**Background**

An orthopaedic service fits forearm amputees with myoelectric prostheses and pays for all repairs during the warranty. It needs a left hand in a large adult size, with five separately powered digits, a powered thumb swing and a quick-disconnect wrist. Wearers want to hold a drinking cup, pinch small things, hold a card against the index finger and carry bags.

**Goals**

- At 7.4 V: 6 N at each finger pad with the finger straight, and 14 N at the thumb tip.
- Fingers close, unloaded, in 1.3 s; the thumb swings across in 2 s.
- Without power, the closed fingers carry 90 kg (880 N), and the first segment of one finger 32 kg (314 N).
- The other hand can push the thumb aside without damage.
- A clinic changes a finger in 15 minutes with hand tools.
- Mass 530 g.

**Constraints**

- 200 hands a year of this side and size; factory cost at most €4,500.
- At most 225 mm from wrist plane to middle fingertip, 105 mm over the knuckles and 22 mm per finger.
- The forearm socket has a 45 to 50 mm ring. It takes a 38 mm barrel reaching 20 mm behind the wrist plane, and holds it by twenty 3 mm balls 14.5 mm behind that plane. Its keys fit four 5.5 mm notches.
- The wearer attaches and removes the hand without tools. It must not come off within 300° of turning either way.
- Supply from the socket: 6 to 8.4 V, at most 6 A, with two electrode signals, through a four-band coaxial plug.
- About 300 grips a day, three years between overhauls, in dust and sweat; a separate glove is worn for wet work.
- No skin trap at the thumb's root; assessment to ISO 22523.
- The maker is an orthopaedic device firm with machining, sheet metal, printing and assembly, and suppliers for casting, moulding, forging, heat treatment, springs, textiles and electronics.

# The design

**What the loads ask of a finger**

The bag sets the strength and the pinch sets the motor. A strap with 314 N, 20 mm from the knuckle's hinge, puts 314 × 0.020 = 6.3 N m on that joint. The 880 N bag, shared evenly, gives each finger 220 N, which is less. A 6 N pinch with a straight finger needs about 0.8 N m. The joint must therefore hold nearly eight times what it has to drive, and hold it without current.

**A motor in every digit**

Five motors in the palm, pulling cords, would make slim fingers. But a cord on a 5.25 mm radius at the knuckle would carry 6.3 / 0.00525 = 1,200 N while the bag hangs, and a finger could not be changed as a unit. So each digit carries its own 10 × 40 mm gearmotor lengthwise in its first segment.

Spur gears with a brake would be more efficient. The motor ends 35 mm from the hinge and the middle joint's fork starts at 37 mm, so there is no room for a brake. A single-start worm with a 4.8° lead angle locks by its own friction.

**One drive, five times**

The motor's 64:1 planetary head turns a 1:1 bevel pair. This drives a worm that walks round a fixed 25-tooth wheel, 1,600:1 in all. At 3 mN m per ampere and an assumed 20 % efficiency, 1.1 A gives a little over 1.0 N m.

With the finger straight, the pad lies 88 mm from the knuckle and 44 mm from the middle joint, which turns 1.09 times as far. The force is 1.0 / (0.088 + 1.09 × 0.044) = 7.4 N. The thumb gets 1.4 A, hence 1.35 N m and 16 N at its tip, 84.5 mm out.

Under the strap, the wheel's 6.25 mm pitch radius turns 6.3 N m into 1,000 N of worm thrust. Ball bearings for that do not fit an 8 mm bore. Phosphor bronze bushes do: the worm's shoulder presses on 6.6 mm², or 150 MPa, and a temper that bears this has yet to be specified. The wheel is throated so that two teeth share the load, at an estimated 550 MPa at their roots. Bronze would yield, so the wheel is 42CrMo4, phosphated to run in on the hardened 420 worm.

A 5.5 mm square shaft of hardened 420 keys the wheel to both ears of the 7075-T6 knuckle block. Each half carries 3.1 N m at about 90 MPa of shear. The gear housing, also 7075, swings on two bronze bushes.

**Bending the fingertip**

A second motor per finger would add 17 g and another gear set each time, and cost counts against it. Instead, an HMPE cord runs from the knuckle block over a fixed drum of 5.25 mm effective radius to one of 4.8 mm on the tongue. A torsion spring opens the joint. A cone-point screw on a ramped slider tightens the cord by 0.5 mm a turn, about six degrees of fingertip.

The price is strength at the tip. The pad's 44 mm lever loads the cord with nine times the pad's force, so a 1.6 kN loop breaks at about 170 N on the pad.

**Swinging the thumb**

Motor, gearhead and worm in one line across the wrist would end 33.5 mm from the hand's middle, where the skin lies at 32.5 mm. So the 24 mm motor is folded back beside its 16:1 gearhead. A single 4:1 gear stage at their 10.9 mm spacing needs a 17 mm wheel, but the box is 11.2 mm wide; two 2:1 stages fit.

With a 36-tooth wheel the ratio is 2,304:1. At 0.9 A that gives 1.2 N m, far above the 0.05 N m that the thumb's own weight needs. Two nested disc springs clamp the bronze wheel with 1,300 N, and it slips at about 1.8 N m. That is 17 N at the tip of the fully opened thumb, so a push turns the clutch before it harms the gears.

A cranked carrier runs in sintered bushes at both ends of the swing axis, with a position sensor on the upper pivot. A silicone gaiter with a 0.8 mm wall closes the thumb's root. Its bead sits in a rim of the palm cover and its cuff in a groove of the thumb.

**Staying on the forearm**

The twenty balls stand on a hardened sleeve, which a spring holds under them. When the hand is pushed into the socket, the balls ride back against a sprung ring, sink 0.55 mm into the sleeve's groove and spring out again. To remove the hand, the wearer turns it nearly a full turn and pulls. Lobes on the sleeve and on a cam ring with lost motion begin to move the sleeve at about 330°, and release the balls at 342°. A wave washer and four sprung balls on 24 detents hold the chosen angle with about 1.1 N m. The bag's 880 N comes to 44 N a ball on average.

**The frame, and what 200 a year pays for**

A milled 7075 platform carries the wrist and the thumb rotator. A milled 7075 truss joins it to the knuckles. A 6 mm key along each finger's seat takes sideways load, and one M3 screw clamps it.

Cost decides the shells. First segments come to 800 a year and long fingertips to 600, which repays moulds, so both are PA6-GF30 with drafted walls. The little fingertip, at 200, is moulded too, and the pads are moulded NBR. The bevels, 2,000 a year, are metal injection moulded. Covers and thumb shells, at 200, are sintered from PA12 powder, which needs no tools and allows ribs, hoods and the gaiter's undercut rim. Motors, gearhead, sensor, wave and disc springs, balls, coaxial socket and screws are bought.

**Leads and board**

Each finger's two fine-stranded leads cross the knuckle over a bush's drum, on the side away from the cord, and end in a plug, with a numbered sleeve on each lead. The thumb's leads have a second loop for the swing. One board under the back cover holds a fuse, six current-limited bridges and the controller. Five digits at their limits draw 4 × 1.1 + 1.4 = 5.8 A. The swing would add 0.9 A, and 6.7 A is more than the socket gives, so the controller never runs the thumb's two motors together.

**Building and repairing it**

Digits, rotator and wrist are built as units. The rotator goes on the platform, then the frame over it, then wrist, palm cover, fingers, thumb, board, back cover and gaiter. For a repair, three screws free the back cover. One M3 screw and one plug then free a finger, which slides out forwards. The cord screws are reached the same way.

**Check against the brief**

- **Pinch:** missed at the thumb with warm motors, otherwise to be tested. Calculated 7 N at a finger pad and 16 N at the thumb tip. At 6 V with warm motors the thumb falls to about 11 N. At 7.4 V, as warm, it gives about 13 N and misses the 14 N, so its gear ratio must rise.
- **Speed:** to be tested. The motors' no-load speed gives 88°/s, or 1.0 s for the fingers' 90°, and 1.6 s for the thumb's 95°.
- **Static loads:** to be proof-tested. The frame's stress under 880 N is estimated at 215 MPa, against a yield of 503 MPa. The 32 kg rating is for the first segment only, because of the cord, and for a strap 20 mm from the hinge. At 37 mm, by the fork, the wheel's teeth would see about 1,000 MPa and yield, and the worm's bush would see 280 MPa: the wheel must be made stronger and the bush's temper chosen for that, or the buyer agree to a place for the strap.
- **Thumb pushed aside:** to be tested. The clutch should slip at about 1.8 N m, but that depends on friction. The thumb's bending joint is locked by its worm and does not give, so the push that it bears must be worked out.
- **Mass:** missed. The pieces add up to about 608 g, 15 % over, in spite of the pockets in platform and plug and the windows in the frame. The drives and the metal that carries the bag are the reason. Losing the 78 g would take thinner metal under the bag or fewer drives, so the buyer must be asked whether 608 g will do, or which of the two may give.
- **Size:** met, with 205 mm length (limit 225), 93 mm over the knuckle hoods (105) and 19.4 mm per finger (22).
- **Wrist:** the interface is met, with a 38 mm barrel reaching 20 mm behind the wrist plane, twenty 3 mm balls at 14.5 mm and four 5.5 mm notches. From its middle position the hand stays locked to about 330° either way, so the wearer must turn it back there after attaching it; just short of the release, a few more degrees and a pull take it off. A freshly attached hand thus misses the 300° and could drop a bag or a hot drink. No hand may go to a wearer until the latch is changed so that it locks for 300° either way from whatever angle the hand is attached at, and has held in trials. The model still has the old latch, without this change. Latching by hand is to be tested.
- **Supply:** to be tested. It comes to 5.9 A with the board, as the thumb's two motors take turns, and the 5 A fuse must stand that for the 0.3 s before stalled digits are switched off. The bridges' limits must be set so that their tolerance stays within 6 A. The four-pole socket takes both electrode signals.
- **Finger change in 15 minutes, service life, skin traps and ISO 22523:** to be tested. Wear over three years' 330,000 grips is still to be calculated.
- **Dust and sweat:** to be tested. A lip on the finger's shell and a bridge on the knuckle block cover the gears, but the hinges are open, so wet work does need the glove.
- **Cost:** not costed; suppliers' prices and the maker's own costs must show whether it keeps to €4,500. The common digit drive, the covers and thumb shells made without moulds, and the cord instead of four more motors serve it.

design.py (build123d, millimetres) builds the pieces and their assembly, and ends with product, the parts list, where each made piece names the folder of its shop programs. Its other words: bodies: what moves as one, the first standing still; joins: how the copies of a body hold; joints: a tree, each at 0 in the pose drawn; stops: copies that meet at the end of a range; couples: gears, screws, belts and cables; followers: pushed along until they touch; springs: their two ends; cables: drawn only; order: each copy with the way it comes from, and how far; show: about six seconds of the product at work; stands: false if it is held, hung or bolted down; mounted: what a wall, door or bench holds; pushed: stays until it is moved on; slings: cloth or cord fast to two bodies; bends: pressed aside as the other moves; part_of: the larger machine; carries: the load of its use; yearly: how many are made in a year; spec: the ratings, loads, sizes and flows of such a product; drives: what moves each axis; tools: tool points with their payload; harnesses: wires and cables with their ends, holds and runs, cut to length. Part 1 of 4:

FILE: design.py
"""Left myoelectric hand: five worm-driven digits, a powered thumb swing and a quick-disconnect wrist."""
import math
from bisect import bisect
from functools import cache
from itertools import accumulate

from build123d import *


def polar(radius, degrees, about=(0, 0)):
    return about[0] + radius * math.cos(math.radians(degrees)), about[1] + radius * math.sin(math.radians(degrees))


# ---- Axes. Hand frame: origin on the wrist flange's face, x to the knuckles, y out of the back, z to the thumb.
HEIGHT = 47.4
KNUCKLES = {  # base pivot, fan, arch, flexion as drawn
    "index": ((104.5, 1, 34), 6, 8, 82),
    "middle": ((109, 3, 11.5), 2, 1, 80),
    "ring": ((109, 3, -11), -2, 0, 79),
    "little": ((106, 1, -33.5), -6, -5, 77),
}
BASE_RANGE = (5, 95)
MIDDLE_AT = (44, 10)  # middle joint from the base pivot: along the motor, toward the back
MIDDLE_FLEX, COUPLING = 80, 1.09
THUMB_FOOT, THUMB_TILT = (0, -11.5, 18), 10  # the swing axis leans toward the back
THUMB_SWING, SWING_RANGE = 66, (0, 95)  # from the side of the hand
THUMB_AT = (24, 34)  # flexion pivot: along the swing axis, out from it
THUMB_LIFT, THUMB_TRAVEL = 30, 60

# ---- Skin. Rows: x, y0, y1, z0, z1, fullness, height of the widest line.
PALM = [  # y across from the thumb side, z toward the back
    (0, -31, 24, -24, 24, (2, 2), 0), (5, -31.5, 27.5, -24, 24, (2.1, 2.2), 0), (12, -32, 32.5, -24.5, 24, (2.4, 2.7), 0),
    (26, -33, 38.5, -23.5, 24, (2.8, 2.9), 0), (41, -35, 41, -21, 24, (3, 3.1), 0), (55, -39, 41.5, -18, 24, (3.3, 3.6), 0),
    (70, -42.5, 42, -14.5, 23.5, (3.8, 4.6), 0), (85, -44, 43, -12, 22.5, (4, 6), 0), (96, -44.5, 43.5, -11, 21, (4, 6), 0),
    (106, -44.5, 43.5, -11, 16.5, (4, 6), 0)]
COVER_WALL, COVER_SEAM, COVER_EDGE = 1.5, -2, -9.5  # the palm ends that far before the knuckles
HOOD = [(-27, 4, 14), (-20, 8, 17.5), (-12, 11, 19.8), (-4, 12.5, 20.4), (2, 12.5, 20.4), (7, 12.3, 20.1)]  # along the finger, half width, crown
HOOD_HOLE, HOOD_HOLE_D = (-12.5, 11.3), 3  # in the outer side of the first and the last hood
EDGE_HOODS = (("index", 1), ("little", -1))  # and which way is out
HOOD_BEVELS = [((-10, 15, 8), (-0.2, 1, 1)), ((-20, 0, 6), (-0.26, 0, 1))]  # point and normal; inside those hoods, they keep the outer wall
PROXIMAL = [  # y across, z toward the back
    (0.3, -9.7, 9.7, -7.5, 18.5, (2.5, 3.4), 10), (9, -9.7, 9.7, -7, 18.5, (2.5, 3.4), 10), (26, -9.3, 9.3, -2.5, 18.3, (2.5, 3.4), 10),
    (34, -9, 9, 0.5, 18.2, (2.6, 3.4), 10), (40, -8.8, 8.8, 2.7, 17.2, (3.2, 3.4), 10), (44, -8.8, 8.8, 3, 17, (3.4, 3.4), 10)]
CHEEK_R, CHEEK_EDGE = 7, 4
RING_SEAMS, SEAM_WIDE, SEAM_DEEP = (8, 12), 0.6, 0.2
DISTAL = [  # y toward the back, z across
    (5, -7, 6.8, -8, 8, 2.7), (12, -7, 7, -8.2, 8.2, 2.7), (22, -7, 6.6, -8, 8, 2.7), (33, -7.5, 5.4, -7, 7, 2.7),
    (37, -8.3, 3.7, -6.6, 6.6, 2.8), (45, -10.3, 1.5, -5.9, 5.9, 2.8), (52, -12.3, -1, -5.4, 5.4, 2.6)]
TIP_DOME, LITTLE_SHORTER = 5, 6
THUMB = [  # y toward its back, z across
    (7.5, -7, 18.5, -9.5, 9.5, 2.6), (16, -5.5, 19.5, -11, 10.5, 2.6), (26, -4, 21, -13.5, 11, 2.2), (35, -2.5, 21.5, -15.5, 11, 2.2),
    (47, -2.5, 19.5, -14, 11.5, 2.2), (58, -3.5, 16.5, -12, 12, 2.2), (64, -4.5, 13.5, -10.5, 12.5, 2.3), (72, -6, 10.5, -8.5, 13, 2.3),
    (84.5, -8.3, 6.3, -6.3, 13, 2.3)]
THUMB_DOME = 10
THUMB_SEAM = ((35, 10, -2.7), (0.96, 0.2, -0.2))  # a point and the normal
GAITER = [  # rings in the carrier's frame: wrist-side point, finger-side point, half width, lean across
    ((-3, 30), (45, 27), 18, 0), ((-1, 39.5), (44, 33), 17, 3), ((8.5, 48), (47, 38), 16.5, 8), ((21, 56.5), (51.5, 41.5), 16.5, 13), ((32, 65), (56, 44.5), 17, 18)]
GAITER_WALL, GAITER_SEAM, GAITER_LIP = 0.8, 0.4, 0.5
GAITER_BEAD_R, GAITER_NECK, GAITER_PLAY = 1, 3.2, 0.06  # its foot is trapped in the palm's rim
RIM_THROAT, RIM_LEAD_IN = 1.4, 15  # the rim's groove squeezes the bead by 30 % as a blade beside the wall pushes it in; degrees each side
CUFF_FROM, CUFF_THICK, CUFF_DEEP, CUFF_TIGHT = 2, 1.2, 0.9, 0.4  # a web inside its mouth is stretched 4 % into a groove round the thumb

CUP_AT, CUP_LEAN, CUP_WALL = (73, -45, 11), (99, 17, -18), 0.4
CUP_ROWS = [(-59, -34, 36, -23, 16, 2, -4), (-38, -33, 34, -25, 12, 2, -4), (-21, -30, 32, -26, 5.5, 1.9, -4), (-2, -26, 29, -24, 1.5, (2, 1.5), -3),
            (7, -23, 22, -26, -0.8, 1.7, -8), (18, -22, 15, -26, -2.5, 1.7, -17), (28, -26, 19, -25, -2, 1.7, -17), (38, -30, 25, -25, 0, 1.5, -16),
            (47.5, -49, 28.5, -24, 4, 1.5, -10), (74, -49.5, 30, -22, 8, 1.6, -7)]
CUP_WAY = (0.7, -0.7, -0.2)  # out of the open hand
CUP_FOOT, CUP_RIM, CUP_ROLL = [(-43, 40), (-55.4, -8), (-47.5, -40)], [(68, 40), (68, -11), (45, -60)], 3.5
PALM_GROOVES = [((12, -5), (60, -5)), ((15, -15.5), (60, -15.5)), ((22, -26), (60, -26)), ((89, -39), (89, 30))]  # ends as (x, z)
PALM_RIBS = {"index": -46, "middle": -48, "ring": -48, "little": -35}  # where each starts, behind its knuckle
RIB_THICK, RIB_ASIDE, RIB_PLAY = 1.1, 4, 0.1
BULKHEAD_AT, BULKHEAD_HALF, BULKHEAD_TOP, BULKHEAD_NOTCH = 82, 39.5, 8.2, -2.2
GROOVE_WIDE, GROOVE_DEEP, COLLAR_LONG = 3.4, 0.5, 6
RIM_VIEW, RIM_LIFT = 45, 0.5  # the rim round the thumb's slot, as seen at that swing: along the axis and across it, every 30 degrees from the wrist
RIM = [(9, 4), (10, 14), (16, 19.8), (29, 20.7), (42, 20.8), (53, 19), (56, 5), (56, -12), (50, -22), (33, -19.7), (19, -16), (11, -8)]
RIM_SECTION = [(4.2, -1.2), (3, 0.2), (1.6, 1.6), (0, 2.1), (-1.6, 1.6), (-2.3, 0.2), (-2.4, -1.2)]  # outward and up from the gaiter's bead
RIM_LOBE = [(6.1, -4), (14, 7, 12), (45, 17.5, 9), (59, 9, 12), (62.5, -4)]  # the palm cover rises round the rim
PAD_SEAT = [(30.5, -9), (33, -3.2), (54, -5.2)]  # where the rubber meets the fingertip
PAD_KEY = (35.5, 47, 3.2)  # from, to, half width
THUMB_PAD_SEAT, THUMB_PAD_ROLL = [(47.5, -20), (50, 4.6, 3), (83.8, -1, 5), (84.8, 12), (90, 12), (90, -20)], 18  # the pad faces the fingers, and wraps the tip
THUMB_RIBS, TIP_RIB_ANGLES = (59, 9), (14, 28, 42, 56, 70)  # first place and count of the straight ribs; the rest fan round the tip
RIB_PITCH, RIB_GAP, RIB_DEEP = 2.2, 0.9, 0.4
THUMB_WALL, THUMB_SPIGOT, GLUE_GAP = 1.8, 12, 0.12
THUMB_SCREWS, THUMB_SCREW_SEAT, THUMB_SCREW_LONG = [((38.4, 10, 0), 40), ((43.6, 7.6, 0), 100)], 1, 5  # a point inside, and the angle from the back
THUMB_BACK_SEAM = -4.5

# ---- Digit drive, in the gear housing's frame: x along the motor, y toward the back, z the pivot
MODULE, WHEEL_TEETH, WHEEL_WIDE, BACKLASH = 0.5, 25, 5, 0.04
WHEEL_D, WHEEL_RECESS = 13.6, 0.5
WORM_PITCH_D, WORM_LONG, WORM_AT = 6, 8, 9.3
WORM_LEAD = math.pi * MODULE
LEAD_ANGLE = math.degrees(math.atan(MODULE / WORM_PITCH_D))  # under 5 degrees: the worm locks itself
WORM_ROOT_R, WORM_TIP_R, WORM_GROOVE = WORM_PITCH_D / 2 - 1.25 * MODULE, WORM_PITCH_D / 2 + MODULE, 0.33
THROAT_R, FLANK_SLOPE = WORM_PITCH_D / 2 + 1.25 * MODULE, math.tan(math.radians(20))
BEARING_BORE, BEARING_D, BEARING_WIDE = 3, 8, 2.5  # bronze bushes, for 1000 N of thrust
BEARING_ENDS, WORM_PLAY = (-7, 7.6), 0.03
JOURNAL_PROUD = 0.2  # out of the inner bush, so that the bonded bevel or coupling cannot pinch it
WORM_FLOAT, SHIM_BORE, SHIM_THICK = 0.04, 4, 0.3  # the shim is chosen to leave that end float
SHOULDER_D, CHAMBER_D, CHAMBER_END, WORM_MOUTH = 4.2, 7, 10.8, 9
CLIP_GROOVE_D, CLIP_GROOVE, CLIP_THICK = 8.4, 0.9, 0.8  # DIN 472 8 x 0.8
BEVEL_MODULE, BEVEL_TEETH, BEVEL_FACE, BEVEL_MOUNT, BEVEL_LONG = 0.5, 12, 1.5, 4.2, 2.3
SHAFT_D, SHAFT_FLAT = 2, 0.7
D_BORE = (SHAFT_D + 0.04, SHAFT_FLAT + 0.02)  # with room for retaining compound
MOTOR_D, MOTOR_LONG, MOTOR_AT, MOTOR_SEAT = 10, 40, BEARING_ENDS[1] + JOURNAL_PROUD + BEVEL_MOUNT, 5  # the gearhead's front sits that deep in an H7 bore
MOTOR_END = MOTOR_LONG - MOTOR_SEAT
SEAT_MOUTH_D, SEAT_MOUTH_AT, BEVEL_ROOM_D, BEVEL_ROOM_DEEP = 12, 0.7, 7.2, 8.2
SET_SCREW_LONG, SET_SCREW_WAY = 2.5, (0, *polar(1, -45))
HOUSING_WIDE, HEAD_R, HEAD_TOP, HEAD_BACK = 11, 18.5, 18, -14.5
HEAD_WIDE, HEAD_FROM, HEAD_CHAMFER = 12.4, 8.4, 1.6
WHEEL_SLOT, SLOT_END, KEEL_FORK, SLOT_CORNER, LEAD_IN = 5.4, 13, 20, 2.1, 0.3
KEEL_ROOT, KEEL_END, KEEL_TOP, KEEL_ANGLE = (7.5, -3.5), 26, 4, 12
KEEL_SCREW, KEEL_WALL, SHELL_PLAY = 10, 3.2, 0.1  # along the keel; shell under the screw's head
KEEL_HOLE, KEEL_HOLE_D = (10.5, 0.6), 4
HUB_D, HUB_PLAY, HUB_FLANGE_D = 9.5, 0.04, 11
SQUARE, SQUARE_CORNER, SQUARE_PLAY, SQUARE_LONG, SQUARE_TAPPED = 5.5, 0.4, 0.02, 18.1, 5.2  # the knuckle's shaft keys wheel and bushes to both ears
END_WASHER_D, END_WASHER_THICK, END_WASHER_BORE, DOWEL_D = 8.5, 0.6, 3.5, 2
PRESS_SEAT, SLIP_SEAT = DOWEL_D - 0.02, DOWEL_D + 0.03
CHIN_BACK, CHIN_THICK, CHIN_GAP, CHIN_STEP, CHIN_ROUND = -15, 1.6, 11.6, 2, 5  # the block's bridge: the housing's foot stops on it, and the shell on its edge
APRON_END, APRON_UNDER, APRON_WIDE = -4.9, -8.2, WHEEL_SLOT - 0.2  # the shell's lip closes the wheel's slot
BLOCK_WIDE, FORK_GAP, EAR_R, BLOCK_SEAT, BLOCK_STEP = 19.4, 14.6, 6.5, 8.5, -14
TAIL_WIDE, TAIL_FROM, TAIL_END, TAIL_SCREW = 17.4, -18.6, -31, -26.5
SEAT_KEY_WIDE, SEAT_KEY_HIGH, SEAT_KEY_PLAY, SEAT_CORNER = 6, 1.6, 0.03, 2.1  # the frame's key runs the length of the tail
TAIL_BORE, TAIL_BORE_AT, TAIL_CHANNEL = 4, (TAIL_END, 5.5, 5.6), -0.4
LEAD_SLOT, LEAD_Y, LEAD_Z = 1.6, 2, 6.5
CORD_D, CORD_Z = 1, -6.55
CORD_R = (HUB_D + CORD_D) / 2
ADJUSTER_D, ADJUSTER_LONG, ADJUSTER_PLAY, ADJUSTER_MOUTH, ADJUSTER_SUNK = 4, 9, 0.06, (TAIL_END, 2.8, -5.9), 2.5
ADJUSTER_FLOOR, RAMP_FOOT, POST_D, POST_AT = -0.4, 3.1, 2, 6.5  # the cord's eye lies on the floor, round the post
TENSION_AT, TENSION_D, TENSION_LONG = -26, 3, 5  # a cone-point screw on the adjuster's ramp, turned from the back of the hand

# ---- Middle joint and fingertip
FORK_SLOT, FORK_FLOOR = (-3.7, 4.7), 37
TONGUE_WIDE, TONGUE_R, TONGUE_TOP, TONGUE_CORNER = 7, 6.6, 6.6, 3.2
SLEEVE_FROM, TANG_END, TANG_HALF, TANG_SCREW, TANG_WALL = 9, 25, 3, 17, 3.5
TANG_HOLE_D, TANG_HOLES = 3.5, (12.5, 21.5)
FACET_FROM, FACET_WIDE = 2.5, 2.2
PIN_D, PIN_HEAD_D, PIN_HEAD, MIDDLE_PIN_ENDS = 3, 3.6, 1.5, (-8.6, 7.4)
DRIVER_SLOT = (1, 0.9)  # as wide as the smallest end mill
PIN_SCREW_AT, PIN_TAPPED = 8.65, 3.5
TONGUE_BORE, LINER_BORE = 4.5, 3.03
SPRING_POCKET, SPRING_FLOOR = (3.4, 5.7), -0.5  # radii
SPRING_WIRE, SPRING_R, SPRING_PITCH, SPRING_TURNS, SPRING_BEND, SPRING_LEG, SPRING_AT = 0.6, 5, 0.65, 6.75, 0.9, 0.9, 35
SPRING_WOUND = 160  # degrees as drawn; half of it is left in the straight finger
DRUM_R, DRUM_GROOVE, DRUM_DEEP = round(CORD_R / COUPLING - CORD_D / 2, 1), 1.6, 1.2
BOLLARD_R, BOLLARD_ANGLE, BOLLARD_LONG, BOLLARD_WIDE, BOLLARD_GROOVE = 4.9, 43, 3.2, 2.2, 1.05  # the cord's eye lies round it
DRAFT = math.tan(math.radians(0.6))

# ---- Wrist: prosthetic quick-disconnect for a 45 to 50 mm socket ring; z along the forearm
FLANGE_D, FLANGE_THICK, BARREL_D, BARREL_END = 48, 2.5, 41.6, -6.3
JOURNAL_D, JOURNAL_END, WRIST_PLAY = 29, -18.6, 0.06
LATCH_D, LATCH_TOP, LATCH_SHOULDER, LATCH_END, LATCH_SKIRT_D = 33, -9, -15.4, -16.8, 30.4  # the sliding sleeve under the balls
RELIEF, RELIEF_RAMP, RELIEF_DEEP, LATCH_TRAVEL = (-14.1, -11.7), 0.75, 0.55, 1.6  # the groove that they sink into
CAM_SLOPE, CAM_CREST, CAM_PLAY = 30, 0.2, 0.05  # the pointed lobes of sleeve and cam ring
INNER_TRACK_R, OUTER_TRACK_R = 15.2, 15.45  # each has one lobe inside the first and one opposite, outside the second
CAM_RING_D, CAM_RING_WIDE, DOG_HALF = 31.2, 1, 2  # the cam ring floats until its lug meets the lock ring's dog
KEY_AT, KEY_LONG, KEY_SLOT = -11.3, 4, 2.1  # a pin turns the sleeve with the hand, and ends its slide
LOCK_D, LOCK_WIDE, NOTCH_WIDE, NOTCH_DEEP, NOTCHES = 43, 3.4, 5.5, 0.7, 4
LOCK_STEP_D, LOCK_STEP, DETENTS, DETENT_DEEP = 41.9, 1.1, 24, 0.65
RACE_D, RACE_WIDE = 39.6, 2.6
RING_BORE, RACE_FLOOR = LATCH_D + 0.1, 0.4
RING_LIP_D, RING_LIP, RING_FLANGE_D, RING_FLANGE, RING_TRAVEL = 34.5, 1.25, 37, 0.4, 0.95  # the sprung ring behind the balls
WAVE_WASHER, WAVE_SEAT = (33.1, 39.1, 0.55, 4), 1.8  # bore, outside, thickness, waves; it spreads the rings between barrel and cap
LATCH_SPRING, BALL_SPRING = (30.6, 33.4, 0.3, 3.5, 3), (33.2, 36.4, 0.25, 4.5, 2)  # bore, outside, thickness, waves, turns
CAGE_D, CAGE_BORE, CAGE_END, CAGE_TOP = 38, 34.6, -20, -11.9
CAGE_SEAM, CAGE_SEAM_DEEP = 214, 0.15  # a fine line across it, between two balls
BALL_D, BALLS, BALL_R, BALL_AT, BALL_PHASE, BALL_PLAY = 3, 20, 18, -14.5, 11, 0.05
CAP_D, CAP_THREAD, CAP_PITCH, CAP_LONG, SPANNER_R = 36, 27, 0.75, 4.5, 9.5
PLUG_BORE, PLUG_FLOOR, PLUG_TAPPED = 26.2, 4, 6
PLUG_POCKET_R, PLUG_POCKET_WIDE, PLUG_POCKET_DEEP, PLUG_POCKET_ARC = 17, 5.2, 5, (116.5, 112)  # two arcs between the plungers, as start and sweep
COAX_D, COAX_THREAD, COAX_BORE = 14, 12, 7  # socket for the four-band coaxial plug
WRIST_SCREWS = [polar(10.2, 60 + 90 * k) for k in range(4)]  # as (y, z)
PLUG_WELLS, PLUG_WELL_D, PLUG_WELL_DEEP = [polar(10.2, 15 + 90 * k) for k in range(4)], 6, 2.6  # between the screws, for lightness
PLUNGER_R, PLUNGER_ANGLES = 18.5, [(k + 0.5) * 360 / DETENTS for k in (4, 6, 16, 18)]

# ---- Chassis, in the hand's frame
PLATFORM_THICK, PLATFORM_R, PLATFORM_LOBE, PLATFORM_FLAT = 6, 22.2, 29.2, 19.5
WIRE_WAY = [(-3.3, -3.3, 3), (3, -3.3, 3), (9, 1), (24, 1), (24, 6), (3, 6, 3), (-3.3, 3.3, 3)]
PLATFORM_WINDOW = [(-13, -16), (-18.6, -8.5), (-20.8, 1), (-18.8, 11.5), (-13, 11.5)]
PLATFORM_POCKETS = [(-1, 6.5, 11.5, 26.5), (-1, 6.5, -19.5, -8), (15.5, 26, 3, 24), (15.5, 26, -22, -6.5), (8.8, 26, -26, -17), (-24, -7.5, 24, 34), (-18, -3, -28, -17)]
PLATFORM_FLOOR, POCKET_CORNER = 2, 2.1
FRAME_FEET = [(12, -12.5), (12, 13.5), (-7.5, 0)]
FRAME_PLATE, FRAME_BACK, FRAME_END = (11, 13.5), 15, 91
RIB_TOP, RIB_HALF, RIB_END, RIB_TOE = -10.5, 1.1, 72, 6  # from its end the central rib slopes on between the two middle blocks
RIB_WINDOWS, RIB_WINDOW_WIDE = [((50.2, 0.8), 13.6), ((70.3, 1.2), 10.8)], 10.4  # middle and length
FRAME_OUTLINE = [(6, -16.5), (12, -16.5, 4), (30, -26.5, 8), (60, -31.5, 8), (74, -35, 4), (87, -37.5, 2), (FRAME_END, -18, 4), (FRAME_END, 18, 4),
                 (86, 38, 2), (70, 35, 4), (58, 31, 8), (29, 26.3, 8), (12, 17.3, 4), (6, 17.3)]
FRAME_WINDOWS = [  # they leave a truss: diagonals and struts meet at the middle boss
    [(12, -RIB_HALF), (12, -9.5), (31, -RIB_HALF)], [(13.5, -11.6), (29.8, -22.8), (34.3, -2.4)],
    [(36.4, -2.4), (31.8, -23.3), (59.5, -25.5)], [(38.7, -RIB_HALF), (62.6, -25), (72.5, -25), (74, -RIB_HALF)],
    [(12, RIB_HALF), (12, 10.3), (31, RIB_HALF)], [(13, 12.5), (28.8, 22.6), (34.3, 2.4)],
    [(36.7, RIB_HALF), (59, RIB_HALF), (59, 27.5), (30.8, 23.2)], [(64.5, RIB_HALF), (74, RIB_HALF), (71.5, 25), (64.5, 25)]]
FRAME_CORNER, BEAM_UNDER, OUTER_SEAT_UNDER, SIDE_RIB_TOP = 2.1, 8.5, 6.8, 3
RAIL_ROOTS = [(6, -30), (27, -30), (34, -25), (17, -11), (14, -6), (14, 6), (17, 12), (27, 19), (27, 30), (6, 30)]  # here the truss is deeper
PIVOT_FLANGE = (59, 64.5)
MOTOR_ARCH = (29.5, -3.6, 9)  # the central rib bridges the rotator
BACK_SCREWS, BACK_SEAT, WRIST_COVER_SCREW, WRIST_SEAT = [(66, 29), (70.5, -30.5)], 17.5, (3.2, -3), 22
PALM_SCREWS, PALM_SEAT = [(36, 0), (66, -28)], -12.2
BOARD_OUTLINE = [(16, -16, 2), (30, -25, 2), (52.5, -25, 2), (52.5, 23, 1), (40, 23, 1), (37.5, 15, 1), (28, 15, 1), (26, 19, 1), (16, 19, 2)]
BOARD_SCREWS, BOARD_THICK = [(36, 0), (48.5, -21.5), (24, -16.5)], 1.2
BOARD_PLUGS = {"wrist": ("J1", (21, 0.5), -90), "swing": ("J2", (33.5, 11.8), 0),  # reference, place, turn
               **{name: (f"J{n}", (49.3, 19.5 - 6.5 * (n - 3)), 90) for n, name in enumerate(("index", "middle", "thumb", "sensor", "ring", "little"), 3)}}
SWITCH_AT, SWITCH_PITCH, SWITCH_POST = (21.3, 14.5), 2.5, (19, 18)  # a post backs the board under the switch
KNOB, KNOB_TOP, SHUTTER, SHUTTER_AT, SLIDER_PLAY = (5, 3.6), 9, (10.4, 5.6), (3.55, 4.35), 0.2  # the switch's slider; heights above the board
M2_CLEAR, M2_SINK, M3_CLEAR, M3_SINK = 2.2, 4.5, 3.4, 6.75  # ISO 10642 heads

# ---- Thumb rotator; lengths along the swing axis
SWING_TEETH, SWING_WHEEL_D, SWING_WHEEL_AT = 36, 19, 14
SWING_CUT = (MODULE * SWING_TEETH + WORM_PITCH_D) / 2
SWING_CENTRES = SWING_CUT + 0.05  # 0.08 of backlash
SWING_BEARING_ENDS, SWING_MOUTH, SWING_BORE = (-7.7, 7.7), 9.6, 6.05
SWING_STUB = BEVEL_LONG - JOURNAL_PROUD
COUPLING_LONG = SWING_STUB + BEVEL_LONG
BUSH_BORE, BUSH_D, BUSH_LONG, LOWER_BUSH_AT, UPPER_BUSH_AT = 4, 8, 4, 3, 58.9
CLUTCH_D, CLUTCH_PITCH, CLUTCH_FLATS, CLUTCH_FLANGE_D, CLUTCH_FLANGE, PLATE_THICK = 6, 0.75, 5, 16, 2, 1.2
CLUTCH_RECESS, NUT_FLATS, NUT_HIGH = 1.4, 10, 3  # the wheel's faces rub only outside the discs' diameter
DISC_D, DISC_BORE, DISC_THICK, DISC_FITTED = 12.5, 6.2, 0.7, 0.78
DISCS = 2  # nested: 1300 N on two greased faces of 7.1 mean radius, for 1.8 N m of slip torque
SPIGOT_END, SENSOR_FLAT, CROSS_PIN_AT, CROSS_PIN_D = 28.5, 1.5, 25.7, 1.5
CARRIER_ENDS, CARRIER_HUB, CARRIER_WIDE, WEB_ENDS = (23, 58), 8, 15, (33, 53)
WEB_BACK, WEB_FACE, POCKET_FLOOR = -7.5, -2.5, -4
FOOT_ENDS, FOOT_WIDE, FOOT_SCREW, FOOT_TOP, FOOT_CHAMFER = (35, 48), 10, 41.5, 19.5, 2.8  # the chamfers spare the gaiter at the ends of the swing
FOOT_WINDOW, FOOT_WINDOW_WIDE, LEAD_WINDOW = ((41.3, 8.8), (41.3, 14)), 7.4, 5.2
HEEL_ENDS, HEEL_UNDER, HEEL_WIDE = (9, 15), -9.5, 9  # on the thumb's sleeve
FAIRING_R, FAIRING_WALL, FAIRING_ENDS, FAIRING_ARC, FAIRING_POST = 12.4, 1.6, (31.5, 54), 120, 50.6
FAIRING_LIP = 41  # from here on both edges lean on the carrier
THUMB_SLOT = (32.3, 49.5, -24, 121)  # ends along the axis, and round it
SENSOR_D, SENSOR_AT, SENSOR_HIGH = 11, 63, 4
CASE_HALF, CASE_END, CASE_FLANGE = 5.6, 3.5, -6.8
CASE_DOWELS, CASE_DOWEL_LONG = [(-4.6, 10.3), (-4.6, 25)], 8  # they set the worm's centre distance, and take its thrust
CASE_LUGS, BOX_LUGS, LUG_THICK = [(-5.5, 6), (11, 21)], [(-10, -13), (-5.5, -13)], 2
GEARHEAD_LONG, SWING_MOTOR_LONG, MOUNT_D, MOUNT_PITCH = 13, 24, 6, 0.5
SPUR_MODULE, PINION_TEETH, SPUR_TEETH, SPUR_WIDE, SPUR_CENTRES = 0.3, 12, 24, 1.8, 5.45
PINION_SHIFT, SPUR_BACKLASH = 0.3, 0.02
BOX_WALL, BOX_ROOM, LID_THICK, LID_SPIGOT, LID_PLAY = 2, 4.8, 1.2, 0.6, 0.02
LAYSHAFT_SEAT, LAYSHAFT_BORE, LAYSHAFT_PLAY = 3, 2 * SHAFT_FLAT, 0.03
LID_SCREWS = [(-4.2, 4.2), (2 * SPUR_CENTRES + 3.8, -3.8)]


# ======== Frames

HAND = Pos(0, 0, HEIGHT)
BACK_UP = Plane(origin=(0, 0, 0), x_dir=(1, 0, 0), z_dir=(0, 1, 0))
SWING_AXIS = Pos(THUMB_FOOT) * Rot(0, 0, THUMB_TILT)
CARRIER = SWING_AXIS * Rot(90 + THUMB_SWING, 0, 0)  # x along the axis, y out to the thumb
THUMB_BASE = CARRIER * Pos(*THUMB_AT)
THUMB_DRAWN = Pos(*THUMB_AT) * Rot(0, 0, THUMB_LIFT)  # in the carrier's frame


def knuckle(finger):
    """A finger's fixed frame: x along the straight finger, y toward the back, z its hinge."""
    at, fan, arch, _ = KNUCKLES[finger]
    return Pos(at) * Rot(0, -fan, 0) * Rot(arch, 0, 0)


def aim(at, along, x=None):
    """The place at a point whose z points along a direction."""
    return Plane(origin=at, x_dir=x, z_dir=along).location


# ======== Sketches and features that many pieces use

def outline(points, plane=Plane.XY):
    """A closed sketch through (x, y) or (x, y, corner radius)."""
    with BuildSketch(plane) as sketch:
        with BuildLine():
            Polyline(*[p[:2] for p in points], close=True)
        make_face()
        for x, y, radius in (p for p in points if len(p) == 3):
            fillet(sketch.vertices().sort_by_distance((x, y, 0))[0], radius)
    return sketch.sketch


def oblong(x0, x1, y0, y1, radius=0):
    return [(x, y, radius) if radius else (x, y) for x, y in ((x0, y0), (x1, y0), (x1, y1), (x0, y1))]


def prism(points, axis, start, end, mode=Mode.ADD):
    """Extrudes an outline from start to end along an axis; its points are (y, z), (x, z) or (x, y)."""
    plane = {"X": Plane.YZ.offset(start), "Y": Plane.XZ.offset(-start), "Z": Plane.XY.offset(start)}[axis]
    return extrude(outline(points, plane), end - start, dir=tuple(float(axis == a) for a in "XYZ"), mode=mode)


def turned(points, mode=Mode.ADD):
    """Revolves a profile of (radius, z) about z."""
    return revolve(outline(points, Plane.XZ), Axis.Z, mode=mode)


def rod(at, along, d, length, mode=Mode.ADD):
    with Locations(aim(at, along)):
        Cylinder(d / 2, length, align=(Align.CENTER, Align.CENTER, Align.MIN), mode=mode)


def hole(at, along, d, depth, point=False, sink=0.0, lead=0.0):
    """A hole from a face: with the drill's 140 degree point, a 90 degree countersink, and its way in cleared over lead."""
    r, top = d / 2, max(sink, d) / 2
    profile = [(0, -lead), (top, -lead), (top, 0), (r, top - r), (r, depth), (0, depth + point * r * math.tan(math.radians(20)))]
    plane = Plane(aim(at, along) * Rot(90, 0, 0))
    revolve(outline(list(dict.fromkeys(profile)), plane), Axis(at, along), mode=Mode.SUBTRACT)


def sleeve(bore, outside, length, edge=0.2):
    """The profile of a ring with chamfered outer edges."""
    r = outside / 2
    return [(bore / 2, 0), (r - edge, 0), (r, edge), (r, length - edge), (r - edge, length), (bore / 2, length)]


def flatted(d, flat, plane):
    """A shaft's section with one flat, that far from its axis."""
    with BuildSketch(plane) as sketch:
        Circle(d / 2)
        split(bisect_by=Plane.YZ.offset(flat), keep=Keep.BOTTOM)
    return sketch.sketch


def flank(module, teeth, backlash, shift=0.0):
    """An involute flank of 20 degrees as (radius, half the tooth's angle), from root to tip."""
    pitch = module * teeth / 2
    base, root, tip = pitch * math.cos(math.radians(20)), pitch - (1.25 - shift) * module, pitch + (1 + shift) * module
    thick = module * (math.pi / 2 + 2 * shift * math.tan(math.radians(20))) - backlash
    unwound = lambda r: math.tan(a := math.acos(min(base / r, 1))) - a
    low = max(base, root)
    radii = [root] * (root < base) + [low, (low + tip) / 2, tip]
    return [(r, math.degrees(thick / 2 / pitch + unwound(pitch) - unwound(r))) for r in radii]


def toothed(side, teeth, plane=Plane.XY):
    """A gear's section from one flank, with a tooth on +x."""
    with BuildSketch(plane) as sketch:
        with BuildLine():
            for k in range(teeth):
                up, down = ([polar(r, 360 * k / teeth + way * a) for r, a in side] for way in (-1, 1))
                for points in (up, down):
                    ThreePointArc(*points[-3:])
                    if len(points) > 3:
                        Line(*points[:2])
                Line(up[-1], down[-1])
                Line(down[0], polar(side[0][0], 360 * (k + 1) / teeth - side[0][1]))
        make_face()
    return sketch.sketch


# ======== Lofted bodies

def section(x, y0, y1, z0, z1, n, mid, slope, side, crown, count):
    """The outline across X at x: y0 to y1 wide at height mid, z0 to z1 high at y = crown; both halves lean in by the draft."""
    y, edges = (y0 + y1) / 2 if crown is None else crown, []
    for high, power in zip((z1 - mid, z0 - mid), n):
        lean = min(slope * abs(high), 0.3 * (y1 - y0))
        turns = [k * math.pi / 400 for k in range(401)]
        rise = [abs(math.sin(t)) ** (2 / power) if 0 < k < 400 else 0 for k, t in enumerate(turns)]
        fine = [Vector(x, y + (y1 - y - lean * r if math.cos(t) > 0 else y0 - y + lean * r) * abs(math.cos(t)) ** (2 / power), mid + high * r) for t, r in zip(turns, rise)]
        run = [0, *accumulate((b - a).length for a, b in zip(fine, fine[1:]))]
        spots = [(bisect(run, s := run[-1] * k / count) - 1, s) for k in range(1, count)]
        points = [fine[0], *(fine[i] + (fine[i + 1] - fine[i]) * ((s - run[i]) / (run[i + 1] - run[i])) for i, s in spots), fine[-1]]
        ways = [Vector(0, -lean, way * high).normalized() * (run[-1] / count) for way in (1, -1)]
        edges.append(Edge.make_spline(points, ways, parameters=list(range(count + 1)), scale=False))
    return Wire([edges[side < 0], Edge.make_line((x, y0, mid), (x, y1, mid))] if side else edges)


def domed(rows, depth):
    """The same rows, closed by a dome over the last depth."""
    fine, end = even(rows, 400), rows[-1][0]
    out = [r for r in fine[::20] if r[0] < end - depth - 1]
    for angle in range(0, 85, 7):
        f, along = polar(1, angle)
        x = end - depth * (1 - along)
        _, y0, y1, z0, z1, n, mid = min(fine, key=lambda r: abs(r[0] - x))
        y = (y0 + y1) / 2
        out.append((x, y + (y0 - y) * f, y + (y1 - y) * f, mid + (z0 - mid) * f, mid + (z1 - mid) * f, n, mid))
    return out


def blend(rows, steps, count):
    """Rows at even steps, on curves that pass through the given ones without overshooting them."""
    rates = [[(v - u) / h for u, v in zip(a, b)] for a, b, h in zip(rows, rows[1:], steps)]
    slopes = [rates[0], *([2 * p * q / (p + q) if p * q > 0 else 0 for p, q in zip(a, b)] for a, b in zip(rates, rates[1:])), rates[-1]]
    out = []
    for i in range(count):
        s, k = i * sum(steps) / (count - 1), 0
        while k < len(steps) - 1 and s > steps[k]:
            s, k = s - steps[k], k + 1
        t, h = s / steps[k], steps[k]
        out.append([(1 + 2 * t) * (1 - t) ** 2 * a + t * (1 - t) ** 2 * h * p + t * t * (3 - 2 * t) * b + t * t * (t - 1) * h * q
                    for a, b, p, q in zip(rows[k], rows[k + 1], slopes[k], slopes[k + 1])])
    return out


def even(rows, count=24):
    flat = [(*r[:5], *(r[5] if isinstance(r[5], tuple) else (r[5], r[5])), r[6]) for r in rows]
    steps = [math.hypot(b[0] - a[0], max(abs(v - u) for u, v in zip(a[1:5], b[1:5]))) for a, b in zip(flat, flat[1:])]
    return [(*r[:5], (r[5], r[6]), r[7]) for r in blend(flat, steps, count)]


def body(rows, wall=0.0, dome=0.0, side=0, draft=0.0, crown=None, count=12, at=Plane.XY):
    """A smooth solid along X through rows. With wall: the room inside, which runs 1 past an open end. With side: one half."""
    if wall:
        near = lambda k: (rows[max(k - 1, 0)], rows[min(k + 1, len(rows) - 1)])
        slope = lambda k, i: (near(k)[1][i] - near(k)[0][i]) / (near(k)[1][0] - near(k)[0][0])
        rows = [(r[0], *(r[i] + wall * math.hypot(1, slope(k, i)) * (1 if i % 2 else -1) for i in range(1, 5)), *r[5:]) for k, r in enumerate(rows)]
        rows = [(rows[0][0] - 1, *rows[0][1:]), *rows[1:-1], (rows[-1][0] + (-wall if dome else 1), *rows[-1][1:])]
    rows = [(*r[:6], r[6] if len(r) > 6 else (r[3] + r[4]) / 2) for r in rows]
    rows = even(domed(rows, dome - wall), 32) if dome else even(rows)
    return Solid.make_loft([at * section(*r, math.tan(math.radians(draft)), side, crown, count) for r in rows])


@cache
def palm_body(wall=0.0):
    return body(PALM, wall, crown=0, count=24, at=BACK_UP)


def hood_body(finger):
    """The bulge of the back cover over one knuckle; it is slimmer at the hand's edges."""
    out = 11.4 / 12.5
    rows = [(x, -w * (out if finger == "index" else 1), w * (out if finger == "little" else 1), 2, top, (2.8, 2), 8) for x, w, top in HOOD]
    return body(rows, at=Plane(knuckle(finger) * BACK_UP.location))


@cache
def proximal_body(side=0):
    x, y0, y1, _, _, n, mid = PROXIMAL[-1]
    rows = list(PROXIMAL)
    for angle in (15, 30, 45, 60, 72, 82):  # the cheeks' round ends
        high, along = polar(CHEEK_R, angle)
        edge = CHEEK_EDGE - math.sqrt(CHEEK_EDGE ** 2 - max(along - CHEEK_R + CHEEK_EDGE, 0) ** 2)
        rows.append((x + along, y0 + edge, y1 - edge, mid - high, mid + high, n, mid))
    return body(rows, side=side, draft=1.5, at=BACK_UP)


@cache
def distal_body(shorter=0, wall=0.0, side=0):
    rows = [(x - shorter * min(max(x - 12, 0) / 21, 1), *rest) for x, *rest in DISTAL]
    return body(rows, wall, TIP_DOME, side, draft=1.5)


@cache
def thumb_body(wall=0.0):
    return body(THUMB, wall, THUMB_DOME)


GAITER_TURNS = [*(10.5 * k - 178.5 for k in range(35)), 180]  # the points of each ring; the last lies on the seam


def hoop(points):
    """A ring of three splines that meet smoothly, and the short one across the seam."""
    last = len(points) - 2
    slope = lambda k: (points[min(k + 1, last)] - points[max(k - 1, 0)]) / (1 + (0 < k < last))
    edges = [Edge.make_spline(points[a:b + 1], [slope(a), slope(b)], parameters=list(range(b - a + 1)), scale=False) for a, b in ((0, 11), (11, 23), (23, last))]
    return Wire([*edges, Edge.make_spline([*points[last:], points[0]], parameters=[0, 1, 2])])


def skinned(strips, ends=()):
    """The solid inside strips that each run smoothly through their rings, and flat ends."""
    solid = Solid(Shell([*(face for rings in strips for face in Shell.make_loft([hoop(ring) for ring in rings]).faces()), *(Face(hoop(ring)) for ring in ends)]))
    return solid.fix()


@cache
def gaiter_rows():
    """The plane and the half axes of each ring above the foot."""
    rows = []
    for *ends, half, lean in blend([(*near, *far, *rest) for near, far, *rest in GAITER], [1] * (len(GAITER) - 1), 9):
        a, b = Vector(ends[:2]), Vector(ends[2:])
        rows.append((Plane(aim((a + b) / 2, Vector(0, 0, 1).cross(b - a), b - a) * Rot(-lean, 0, 0)), (b - a).length / 2, half))
    return rows


def gaiter_ring(row, inset=0.0, lift=0.0, seam=0.0):
    plane, long, wide = row
    return [plane.from_local_coords((polar(long - inset + seam * (a == 180), a)[0], polar(wide - inset, a)[1], lift)) for a in GAITER_TURNS]


@cache
def rim_stations():
    """For each point of the gaiter's bead, in the carrier's frame: a plane across the rim with y up from the palm, and one with y along the gaiter's neck."""
    track, view, palm = blend([RIM[-1], *RIM, *RIM[:2]], [1] * (len(RIM) + 2), 281), Rot(RIM_VIEW - THUMB_SWING, 0, 0), CARRIER.inverse() * palm_body()
    spots, stations, toward = [], [], view.y_axis.direction
    for along, aside in (track[round(140 + a / 1.5)] for a in GAITER_TURNS):
        at, up = max(palm.find_intersection_points(Axis((view * Pos(along, 0, aside)).position, toward)), key=lambda hit: hit[0].dot(toward))
        spots.append((at + up * RIM_LIFT, up))
    for k, ((at, up), goal) in enumerate(zip(spots, gaiter_ring(gaiter_rows()[0]))):
        run = ((spots[(k + 1) % len(spots)][0] - at).normalized() + (at - spots[k - 1][0]).normalized()).normalized()
        stations.append([Plane(at, run.cross(way), -run) for way in (up, up + (goal - at).normalized() * 2)])
    return stations


def rim_rings(section, neck=True):
    return [[station[neck].from_local_coords(at) for station in rim_stations()] for at in section]


def bead_strips(side, play=0.0, neck=GAITER_WALL, lead_in=0):
    """The outer (1) or inner (-1) half of the gaiter's bead and neck, or of the groove that takes them, from the bottom up."""
    r, half, top = GAITER_BEAD_R + play, neck / 2, GAITER_NECK + 10 * play
    arc = [polar(r, side * (180 - math.degrees(math.asin(half / r))) * k / 4 - 90) for k in range(5)]
    mouth = half + (top - arc[-1][1]) * math.tan(math.radians(lead_in))
    return [rim_rings(arc), rim_rings([arc[-1], (side * mouth, top)])]


def wall_under(below, ring, above):
    """The ring that lies one wall inside the gaiter's skin, square to it."""
    ahead = lambda a, b, c: (b - a) / (b - a).length ** 2 + (c - b) / (c - b).length ** 2
    return [at + ahead(ring[k - 1], at, ring[(k + 1) % len(ring)]).cross(ahead(above[k], at, below[k])).normalized() * GAITER_WALL for k, at in enumerate(ring)]


@cache
def gaiter_strips(side):
    """The gaiter's outer (1) or inner (-1) skin, from the bead to the mouth."""
    *rows, mouth = gaiter_rows()
    inset, seam = (0, GAITER_SEAM) if side > 0 else (GAITER_WALL, 0)
    bead, foot, rings = bead_strips(side), bead_strips(1)[-1][-1], [gaiter_ring(row, seam=seam) for row in rows]
    flares = [Edge.make_bezier(a, a + neck.y_dir * (b - a).length / 3, b - (c - b).normalized() * (b - a).length / 3, b)
              for a, b, c, (_, neck) in zip(foot, *rings[:2], rim_stations())]
    rings = [*([flare @ (k / 4) for flare in flares] for k in (1, 2, 3)), *rings]
    if side < 0:
        rings = [wall_under(*three) for three in zip([foot, *rings], rings, [*rings[1:], gaiter_ring(mouth)])]
    lip, planes = gaiter_ring(mouth, inset, seam=seam), [mouth[0].offset(-CUFF_FROM - deep) for deep in (CUFF_THICK, 0)]
    roots = [[Axis(a, b - a).intersect(plane) for a, b in zip(rings[-1], lip)] for plane in planes]
    wall = [*bead, [bead[-1][-1], *rings[:4]], rings[3:8], [*rings[7:-1], roots[0]]]
    if side > 0:
        return [*wall, [roots[0], gaiter_ring(mouth, -GAITER_LIP, seam=seam)]]
    bore = THUMB_DRAWN * thumb_body(CUFF_DEEP + CUFF_TIGHT)
    tips = [[min((p for p, _ in bore.find_intersection_points(Axis(at, plane.origin - at))), key=lambda p: (p - at).length) for at in root] for root, plane in zip(roots, planes)]
    cuff = [roots[0], *tips, roots[1], lip]
    return [*wall, *zip(cuff, cuff[1:])]


# ======== Digit drive

KEEL_SCREW_AT = (*polar(KEEL_SCREW, KEEL_ANGLE, KEEL_ROOT), 0)
KEEL_NORMAL = Vector(*polar(1, KEEL_ANGLE + 90))
KEEL_HEAD_AT = Vector(KEEL_SCREW_AT) - KEEL_NORMAL * KEEL_WALL
SET_SCREW_AT = Vector(-MOTOR_SEAT / 2, MOTOR_AT) + Vector(SET_SCREW_WAY) * (MOTOR_D / 2 + SET_SCREW_LONG)
KEEL_SLOTS = [(-WORM_AT, SLOT_END), (KEEL_FORK, KEEL_END + WHEEL_SLOT)]  # for the wheel, and for lightness
KEYWAY_FLOOR, TAIL_DRILLED = BLOCK_SEAT - SEAT_KEY_HIGH - 0.1, TAIL_FROM + 1.5 - TAIL_END
TENSION_MOUTH = (TENSION_AT, BLOCK_SEAT, ADJUSTER_MOUTH[2])
TENSION_TOP = ADJUSTER_MOUTH[1] + ADJUSTER_FLOOR + TAIL_END + ADJUSTER_SUNK + RAMP_FOOT - TENSION_AT + TENSION_D / 8 + TENSION_LONG
FINGER_OPEN, THUMB_OPEN = Rot(0, 0, -BASE_RANGE[0]), Rot(0, 0, THUMB_TRAVEL)  # the housing in its block, against the stop


def keel_line(x):
    return KEEL_ROOT[1] + (x - KEEL_ROOT[0]) * math.tan(math.radians(KEEL_ANGLE))


def worm_seat(centre, along, chamber, mouth=WORM_MOUTH, ends=BEARING_ENDS):
    """Bearing bore, circlip groove and the room behind the shoulder, for a worm that goes in along its axis."""
    at = lambda far: Vector(centre) + Vector(along) * far
    hole(at(-mouth), along, BEARING_D, mouth + ends[1], sink=BEARING_D + 2 * LEAD_IN)
    hole(at(0), along, CHAMBER_D, chamber, point=True)
    rod(at(ends[0] - SHIM_THICK - CLIP_THICK), along, CLIP_GROOVE_D, CLIP_GROOVE, Mode.SUBTRACT)

def make_gear_housing():
    half, head = HOUSING_WIDE / 2, HEAD_WIDE / 2
    crown = [(-math.sqrt(HEAD_R ** 2 - HEAD_TOP ** 2), HEAD_TOP), (HEAD_BACK, math.sqrt(HEAD_R ** 2 - HEAD_BACK ** 2))]
    corner = lambda at, way: [(at - HEAD_CHAMFER - 1, way * (head + 1)), (at + 1, way * (head + 1)), (at + 1, way * (head - HEAD_CHAMFER - 1))]
    with BuildPart() as part:
        prism([(HEAD_BACK, -WORM_MOUTH, 1), (-3.5, -WORM_MOUTH, 2), (4, -6, 5), KEEL_ROOT, (KEEL_END, keel_line(KEEL_END), 1), (KEEL_END, KEEL_TOP, 1),
               (8, KEEL_TOP, 4), (3.5, 6.6, 4), (0, 6.6, 1.6), (0, HEAD_TOP), *crown], "Z", -head, head)
        with BuildSketch():  # the knuckle's round back
            with BuildLine():
                RadiusArc(*crown, -HEAD_R)
                Line(*crown)
            make_face()
        extrude(amount=head, both=True)
        for way in (-1, 1):  # only the head is wider than the bushes' flanges
            prism(oblong(HEAD_BACK - 1, KEEL_END + 1, -WORM_MOUTH - 1, HEAD_FROM), "Z", way * half, way * head, Mode.SUBTRACT)
            prism(corner(HEAD_TOP, way), "X", HEAD_BACK, 0, Mode.SUBTRACT)
            revolve(outline(corner(HEAD_R, way), Plane.YZ), Axis.Z, 90, mode=Mode.SUBTRACT)
            hole((0, 0, way * half), (0, 0, -way), HUB_D, half, sink=HUB_D + 2 * LEAD_IN)
        worm_seat((-WORM_AT, 0, 0), (0, 1, 0), CHAMBER_END)
        for start, end in KEEL_SLOTS:
            prism(oblong(start, end, -WHEEL_SLOT / 2, WHEEL_SLOT / 2, SLOT_CORNER), "Y", -WORM_MOUTH, BEARING_ENDS[1], Mode.SUBTRACT)
        hole((*KEEL_HOLE, half), (0, 0, -1), KEEL_HOLE_D, HOUSING_WIDE)
        hole((SEAT_MOUTH_AT, MOTOR_AT, 0), (-1, 0, 0), MOTOR_D, SEAT_MOUTH_AT + MOTOR_SEAT, sink=SEAT_MOUTH_D, lead=3)
        hole((0, MOTOR_AT, 0), (-1, 0, 0), BEVEL_ROOM_D, BEVEL_ROOM_DEEP, point=True)
        hole(SET_SCREW_AT, -Vector(SET_SCREW_WAY), 2, SET_SCREW_LONG + 1, lead=1)
        hole(KEEL_SCREW_AT, KEEL_NORMAL, 2, 7)
    return part.part


def worm_profile(start, end, stub_long, stock=0.0):
    """A worm's blank for bearings that start and end so far from its middle, with grinding stock on its journals."""
    half, low, high, seat = WORM_LONG / 2, start + BEARING_WIDE, end - BEARING_WIDE, end + JOURNAL_PROUD
    r, stub, shoulder, tip = BEARING_BORE / 2 + stock, SHAFT_D / 2 + stock, SHOULDER_D / 2, seat + stub_long
    return [(0, start), (r - 0.2, start), (r, start + 0.2), (r, low), (shoulder, low), (shoulder, -half), (WORM_TIP_R, -half), (WORM_TIP_R, half),
            (shoulder, half), (shoulder, high), (r, high), (r, seat - 0.2), (r - 0.2, seat), (stub, seat), (stub, tip - 0.2), (stub - 0.2, tip), (0, tip)]


def worm_shaft(start, end, stub_long):
    over = WORM_TIP_R + 0.1
    mouth = WORM_GROOVE / 2 + (over - WORM_ROOT_R) * FLANK_SLOPE
    groove = outline([(WORM_ROOT_R, -WORM_GROOVE / 2), (over, -mouth), (over, mouth), (WORM_ROOT_R, WORM_GROOVE / 2)], Plane.XZ)
    turn = sweep(groove, Helix(WORM_LEAD, WORM_LEAD, WORM_PITCH_D / 2), is_frenet=True)
    with BuildPart() as part:
        revolve(outline(worm_profile(start, end, stub_long), Plane.YZ), Axis.Z)
        for k in range(-3, 3):
            add(Pos(0, 0, k * WORM_LEAD) * turn, mode=Mode.SUBTRACT)
        prism(oblong(SHAFT_FLAT, 2, -2, 2), "Z", end + JOURNAL_PROUD, end + JOURNAL_PROUD + stub_long, Mode.SUBTRACT)
    return part.part


def make_worm():
    return worm_shaft(*BEARING_ENDS, BEVEL_LONG)


def make_swing_worm():
    return worm_shaft(*SWING_BEARING_ENDS, SWING_STUB)


WORM_BUSH = sleeve(BEARING_BORE + WORM_PLAY, BEARING_D - WORM_PLAY, BEARING_WIDE - WORM_FLOAT / 2)


def make_worm_bush():
    return round_part(WORM_BUSH)


def throat(centres, z):
    """The root radius of a worm wheel at z."""
    return centres - math.sqrt(THROAT_R ** 2 - z ** 2)


def gap_edge(teeth, centres, radius, z, side):
    """The point of a wheel's flank at a radius and height: the furthest that the right-hand worm reaches as it rolls through the gap on +x."""
    pitch, root, reach = MODULE * teeth / 2, throat(centres, z), []
    for x in (root + (radius - root) * math.sin(k * math.pi / 80) for k in range(41)):
        rolled = math.sqrt(max(radius ** 2 - x ** 2, 0))
        thread = WORM_LEAD / 4 + BACKLASH / 2 + (WORM_PITCH_D / 2 - math.hypot(centres - x, z)) * FLANK_SLOPE
        reach.append((thread + side * WORM_LEAD * math.atan2(z, centres - x) / math.tau) / pitch + abs(math.atan2(rolled, x) - rolled / pitch))
    return (*polar(radius, side * math.degrees(max(reach))), z)


def worm_wheel(teeth, centres, outside, recess_d, recess):
    """A throated wheel with a tooth on +x and both faces recessed. Its gaps wrap the worm, so that two teeth bear along lines across the face."""
    half, sections = WHEEL_WIDE / 2, []
    for z in ((half + 0.05) * k / 4 for k in range(-4, 5)):
        root = throat(centres, z)
        flanks = [Edge.make_spline([gap_edge(teeth, centres, root + (outside / 2 + 0.05 - root) * (k / 6) ** 2, z, side) for k in range(7)], parameters=list(range(7))) for side in (-1, 1)]
        sections.append(Wire([*flanks, *(Edge.make_line(flanks[0] @ end, flanks[1] @ end) for end in (0, 1))]))
    with BuildPart() as part:
        Cylinder(outside / 2, WHEEL_WIDE)
        with PolarLocations(0, teeth, 180 / teeth):
            add(Solid.make_loft(sections), mode=Mode.SUBTRACT)
        for way in (-1, 1):
            hole((0, 0, way * half), (0, 0, -way), recess_d, recess)
    return part.part


def square(size=SQUARE, corner=SQUARE_CORNER):
    return oblong(-size / 2, size / 2, -size / 2, size / 2, corner)


def make_fixed_wheel():
    with BuildPart() as part:
        add(worm_wheel(WHEEL_TEETH, WORM_AT, WHEEL_D, HUB_D, WHEEL_RECESS))
        prism(square(), "Z", -WHEEL_WIDE, WHEEL_WIDE, Mode.SUBTRACT)
    return part.part


def bevel_blank():
    """Profile of the bevel gear: hub, back cone, face cone and inner cone."""
    pitch = BEVEL_MODULE * BEVEL_TEETH / 2
    add_r = BEVEL_MODULE * math.sqrt(0.5)
    small = 1 - BEVEL_FACE / (pitch * math.sqrt(2))
    tip = (pitch + add_r, BEVEL_MOUNT - pitch + add_r)
    toe = (tip[0] * small, BEVEL_MOUNT - (pitch - add_r) * small)
    hub = SHOULDER_D / 2
    return [(0, 0), (hub - 0.05, 0), (hub, tip[1] - tip[0] + hub), tip, toe, (toe[0] - toe[1] + BEVEL_LONG, BEVEL_LONG), (0, BEVEL_LONG)]


def make_bevel_gear():
    pitch, c = BEVEL_MODULE * BEVEL_TEETH / 2, math.sqrt(0.5)
    back_cone = flank(BEVEL_MODULE, BEVEL_TEETH / c, 0.06)
    with BuildPart() as part:
        sections = []
        for z in (0.2, BEVEL_LONG + 0.7):  # the teeth run to the apex
            side = [(r * c * (BEVEL_MOUNT - z) / (2 * pitch - r * c), a / c) for r, a in back_cone]
            sections.append(toothed(side, BEVEL_TEETH, Plane.XY.offset(z)))
        loft(sections, ruled=True)
        Cylinder(pitch, 0.8)
        foot, hub, neck, tip, toe, *rest = bevel_blank()
        turned([foot, hub, neck, (tip[0] + 0.3, tip[1] + 0.3), (toe[0] + 0.3, toe[1] + 0.3), *rest], Mode.INTERSECT)
        extrude(flatted(*D_BORE, Plane.XY), BEVEL_LONG, mode=Mode.SUBTRACT)
    return part.part


def bush_profile():
    """A pivot bush from the wheel's recess to the ear: journal, thrust flange, and the drum that cord or leads pass over."""
    r, start, flange, end = (HUB_D - HUB_PLAY) / 2, WHEEL_WIDE / 2 - WHEEL_RECESS, HOUSING_WIDE / 2 + 0.05, FORK_GAP / 2 - 0.03
    return [(0, start), (r - 0.2, start), (r, start + 0.2), (r, flange), (HUB_FLANGE_D / 2, flange), (HUB_FLANGE_D / 2, flange + 0.4),
            (HUB_D / 2, flange + 0.4), (HUB_D / 2, end - 0.4), (HUB_D / 2 - 0.4, end), (0, end)]


def make_pivot_bush():
    with BuildPart() as part:
        turned(bush_profile())
        prism(square(), "Z", 0, FORK_GAP, Mode.SUBTRACT)
    return part.part


def knuckle_shaft(stock):
    """With grinding stock on its flats."""
    half = SQUARE_LONG / 2
    with BuildPart() as part:
        prism(square(SQUARE - SQUARE_PLAY + 2 * stock, SQUARE_CORNER + 0.1 + 2 * stock), "Z", -half, half)
        chamfer(part.edges().filter_by(Plane.XY), LEAD_IN + stock)
        Hole(0.8)
        for way in (-1, 1):
            hole((0, 0, way * half), (0, 0, -way), 2, SQUARE_TAPPED, sink=END_WASHER_BORE)
    return part.part


def make_knuckle_shaft():
    return knuckle_shaft(0)


END_WASHER = sleeve(0, END_WASHER_D - 0.1, END_WASHER_THICK, 0.15)


def make_end_washer():
    """Sunk in an ear, under the screw in the shaft's end."""
    with BuildPart() as part:
        turned(END_WASHER)
        hole((0, 0, END_WASHER_THICK), (0, 0, -1), END_WASHER_BORE, END_WASHER_THICK, sink=M2_SINK)
    return part.part


def ear_holes():
    """The broached square that takes the wheel's torque, and the seats of its end washers."""
    side = BLOCK_WIDE / 2
    prism(square(), "Z", -side, side, Mode.SUBTRACT)
    for way in (-1, 1):
        hole((0, 0, way * side), (0, 0, -way), END_WASHER_D, END_WASHER_THICK)


def chin_round(start, play=0.0):
    """The knuckle block's section, rounded under its bridge."""
    side, under, r = BLOCK_WIDE / 2 + play, -WORM_MOUTH - CHIN_THICK - play, CHIN_ROUND + play
    return FINGER_OPEN * prism([(under, -side, r), (15, -side), (15, side), (under, side, r)], "X", start, 10, Mode.PRIVATE)


def make_knuckle_block():
    side, tail, under = BLOCK_WIDE / 2, TAIL_WIDE / 2, -WORM_MOUTH - CHIN_THICK
    chin = [(*tuple((FINGER_OPEN * Pos(x, y)).position)[:2], *radius)
            for x, y, *radius in ((CHIN_BACK, under, 1.5), (APRON_UNDER, under), (APRON_UNDER, -EAR_R, SLOT_CORNER), (0, -EAR_R))]
    with BuildPart() as fork:
        prism(oblong(TAIL_FROM, 12, -FORK_GAP / 2, FORK_GAP / 2, SLOT_CORNER), "Y", CHIN_STEP - WORM_MOUTH, 12)
        prism(oblong(TAIL_FROM, 12, -CHIN_GAP / 2, CHIN_GAP / 2, SLOT_CORNER), "Y", -WORM_MOUTH, 12)
        prism(oblong(TAIL_END - 1, TAIL_FROM, -SEAT_KEY_WIDE / 2, SEAT_KEY_WIDE / 2), "Y", -WORM_MOUTH, TAIL_CHANNEL)  # for lightness
    with BuildPart() as part:
        prism([(TAIL_END, BLOCK_SEAT), (TAIL_END, 0, 0.5), (-19.5, 0, SLOT_CORNER), *chin, polar(EAR_R, 70), (-4, BLOCK_SEAT, 3)], "Z", -side, side)
        Cylinder(EAR_R, BLOCK_WIDE)
        add(chin_round(2 * TAIL_END), mode=Mode.INTERSECT)
        for way in (-1, 1):  # the tail is narrower, where the covers pass
            prism(oblong(TAIL_END - 1, BLOCK_STEP, -12, 10), "Z", way * tail, way * side, Mode.SUBTRACT)
        add(FINGER_OPEN * fork.part, mode=Mode.SUBTRACT)
        prism(oblong(TAIL_END, BLOCK_STEP, -SEAT_KEY_WIDE / 2, SEAT_KEY_WIDE / 2), "Y", KEYWAY_FLOOR, BLOCK_SEAT, Mode.SUBTRACT)
        prism(oblong(TAIL_END - 2, TAIL_FROM + 3, LEAD_Y - LEAD_SLOT / 2, LEAD_Y + LEAD_SLOT / 2, 0.78), "Z", LEAD_Z - LEAD_SLOT / 2, side, Mode.SUBTRACT)
        ear_holes()
        hole((TAIL_SCREW, BLOCK_SEAT, 0), (0, -1, 0), 3, 10)
        hole(TAIL_BORE_AT, (1, 0, 0), TAIL_BORE, TAIL_DRILLED, point=True)
        hole(ADJUSTER_MOUTH, (1, 0, 0), ADJUSTER_D, TAIL_DRILLED, point=True)
        hole(TENSION_MOUTH, (0, -1, 0), TENSION_D, BLOCK_SEAT - ADJUSTER_MOUTH[1])
    return part.part


def make_gearmotor():
    with BuildPart() as part:
        turned([(0, -MOTOR_LONG), (MOTOR_D / 2, -MOTOR_LONG, 0.3), (MOTOR_D / 2, -17), (MOTOR_D / 2 - 0.2, -16.8), (MOTOR_D / 2, -16.6), (MOTOR_D / 2, 0),
                (SHAFT_D / 2 + 0.02, 0), (SHAFT_D / 2 + 0.02, -2), (0, -2)])
        prism(oblong(4, 6.6, 0.5, 3.5), "Z", -MOTOR_LONG, 1.5 - MOTOR_LONG)  # terminal lug
    return part.part


def output_shaft(start, end, flat):
    with BuildPart() as part:
        rod((0, 0, start), (0, 0, 1), SHAFT_D, end - start)
        if flat:
            prism(oblong(SHAFT_FLAT, 2, -2, 2), "Z", end - flat, end, Mode.SUBTRACT)
    return part.part


def make_gearmotor_shaft():
    return output_shaft(-2, WORM_AT - MOTOR_SEAT - BEVEL_MOUNT + BEVEL_LONG, BEVEL_LONG)
